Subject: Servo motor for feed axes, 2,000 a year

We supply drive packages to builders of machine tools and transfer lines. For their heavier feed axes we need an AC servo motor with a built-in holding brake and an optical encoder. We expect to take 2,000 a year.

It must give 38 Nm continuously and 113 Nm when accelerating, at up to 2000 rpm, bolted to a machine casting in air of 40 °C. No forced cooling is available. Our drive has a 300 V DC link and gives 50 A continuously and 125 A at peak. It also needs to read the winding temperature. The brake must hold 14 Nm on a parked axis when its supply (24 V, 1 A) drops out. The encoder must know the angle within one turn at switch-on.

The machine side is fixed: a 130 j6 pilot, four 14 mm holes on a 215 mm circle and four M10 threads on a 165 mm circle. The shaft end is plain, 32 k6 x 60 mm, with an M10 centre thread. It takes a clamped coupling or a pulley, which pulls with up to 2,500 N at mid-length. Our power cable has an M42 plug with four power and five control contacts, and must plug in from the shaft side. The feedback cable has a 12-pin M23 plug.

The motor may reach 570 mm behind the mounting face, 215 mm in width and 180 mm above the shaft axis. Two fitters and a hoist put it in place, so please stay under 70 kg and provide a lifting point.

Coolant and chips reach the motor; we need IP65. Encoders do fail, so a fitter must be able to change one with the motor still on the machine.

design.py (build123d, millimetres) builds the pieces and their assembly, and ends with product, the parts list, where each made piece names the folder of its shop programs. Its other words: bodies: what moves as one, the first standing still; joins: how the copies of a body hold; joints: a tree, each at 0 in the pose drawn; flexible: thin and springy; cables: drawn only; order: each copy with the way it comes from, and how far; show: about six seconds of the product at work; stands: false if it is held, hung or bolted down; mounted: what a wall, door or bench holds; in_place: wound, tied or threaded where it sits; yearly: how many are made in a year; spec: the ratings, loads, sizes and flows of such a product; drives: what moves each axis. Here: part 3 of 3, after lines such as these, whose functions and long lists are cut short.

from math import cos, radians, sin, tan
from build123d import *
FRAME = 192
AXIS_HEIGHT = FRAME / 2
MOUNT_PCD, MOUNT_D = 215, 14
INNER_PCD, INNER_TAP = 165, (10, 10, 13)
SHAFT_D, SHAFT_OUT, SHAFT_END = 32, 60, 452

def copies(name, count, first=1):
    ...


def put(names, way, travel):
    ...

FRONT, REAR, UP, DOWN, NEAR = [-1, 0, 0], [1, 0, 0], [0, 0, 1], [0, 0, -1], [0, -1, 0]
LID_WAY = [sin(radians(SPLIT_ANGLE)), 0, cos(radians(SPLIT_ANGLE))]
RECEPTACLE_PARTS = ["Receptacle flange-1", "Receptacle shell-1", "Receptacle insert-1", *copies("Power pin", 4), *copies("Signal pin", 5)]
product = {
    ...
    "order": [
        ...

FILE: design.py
        put("@encoder", REAR, 25), put("Encoder centre screw-1", REAR, 60), put(copies("Spring screw", 2, 3), REAR, 45),
        put("Encoder plug-1", REAR, 15),
        {"group": "cap", "steps": [
            {"put": ["Encoder cap-1"]}, put("Feedback O-ring-1", UP, 10), put("Feedback receptacle-1", UP, 20), put(copies("Feedback screw", 4), UP, 30)]},
        put("@cap", REAR, 60), put(copies("Cap screw", 4), REAR, 80),
        put("Earth lug-1", UP, 15), put("Earth washer-1", UP, 15), put("Earth screw-1", UP, 25),
        put("Base O-ring-1", UP, 15), put("Box base-1", UP, 20), put("Base O-ring-2", UP, 15),
        put("Power box-1", UP, 20), put(copies("Box screw", 4), UP, 70),
        # The contacts are crimped on before the box goes on, led out through its neck and clipped into the receptacle in the open.
        put("Receptacle gasket-1", FRONT, 10), put(RECEPTACLE_PARTS, FRONT, 25), put(copies("Receptacle screw", 4), FRONT, 35),
        put("Lid gasket-1", LID_WAY, 20), put("Box lid-1", LID_WAY, 25), put(copies("Lid screw", 2), LID_WAY, 35),
        put("Rating plate-1", NEAR, 10), put(copies("Drive rivet", 2), NEAR, 15),
    ],
    "show": [{"move": {"shaft": 90}, "seconds": 0.8}, {"move": {"shaft": 180}, "seconds": 0.8}, {"move": {"shaft": -180}, "seconds": 1.4},
             {"move": {"shaft": 1440}, "seconds": 3, "steady": True}],
    "stands": False, "mounted": ["Front shield-1"],
    "spec": {"grams": 60000, "size": [575, FRAME, 256], "volts": 300, "ip": 65,
             "mates": [["Front shield-1", f"PCD {MOUNT_PCD}"], ["Front shield-1", f"PCD {INNER_PCD}"], ["Shaft-1", "M10"]],
             "loads": [{"joint": "shaft", "newton_metres": 113}, {"on": "Shaft-1", "newtons": 2500, "way": DOWN, "at": [-SHAFT_OUT / 2, 0, AXIS_HEIGHT]}]},
}
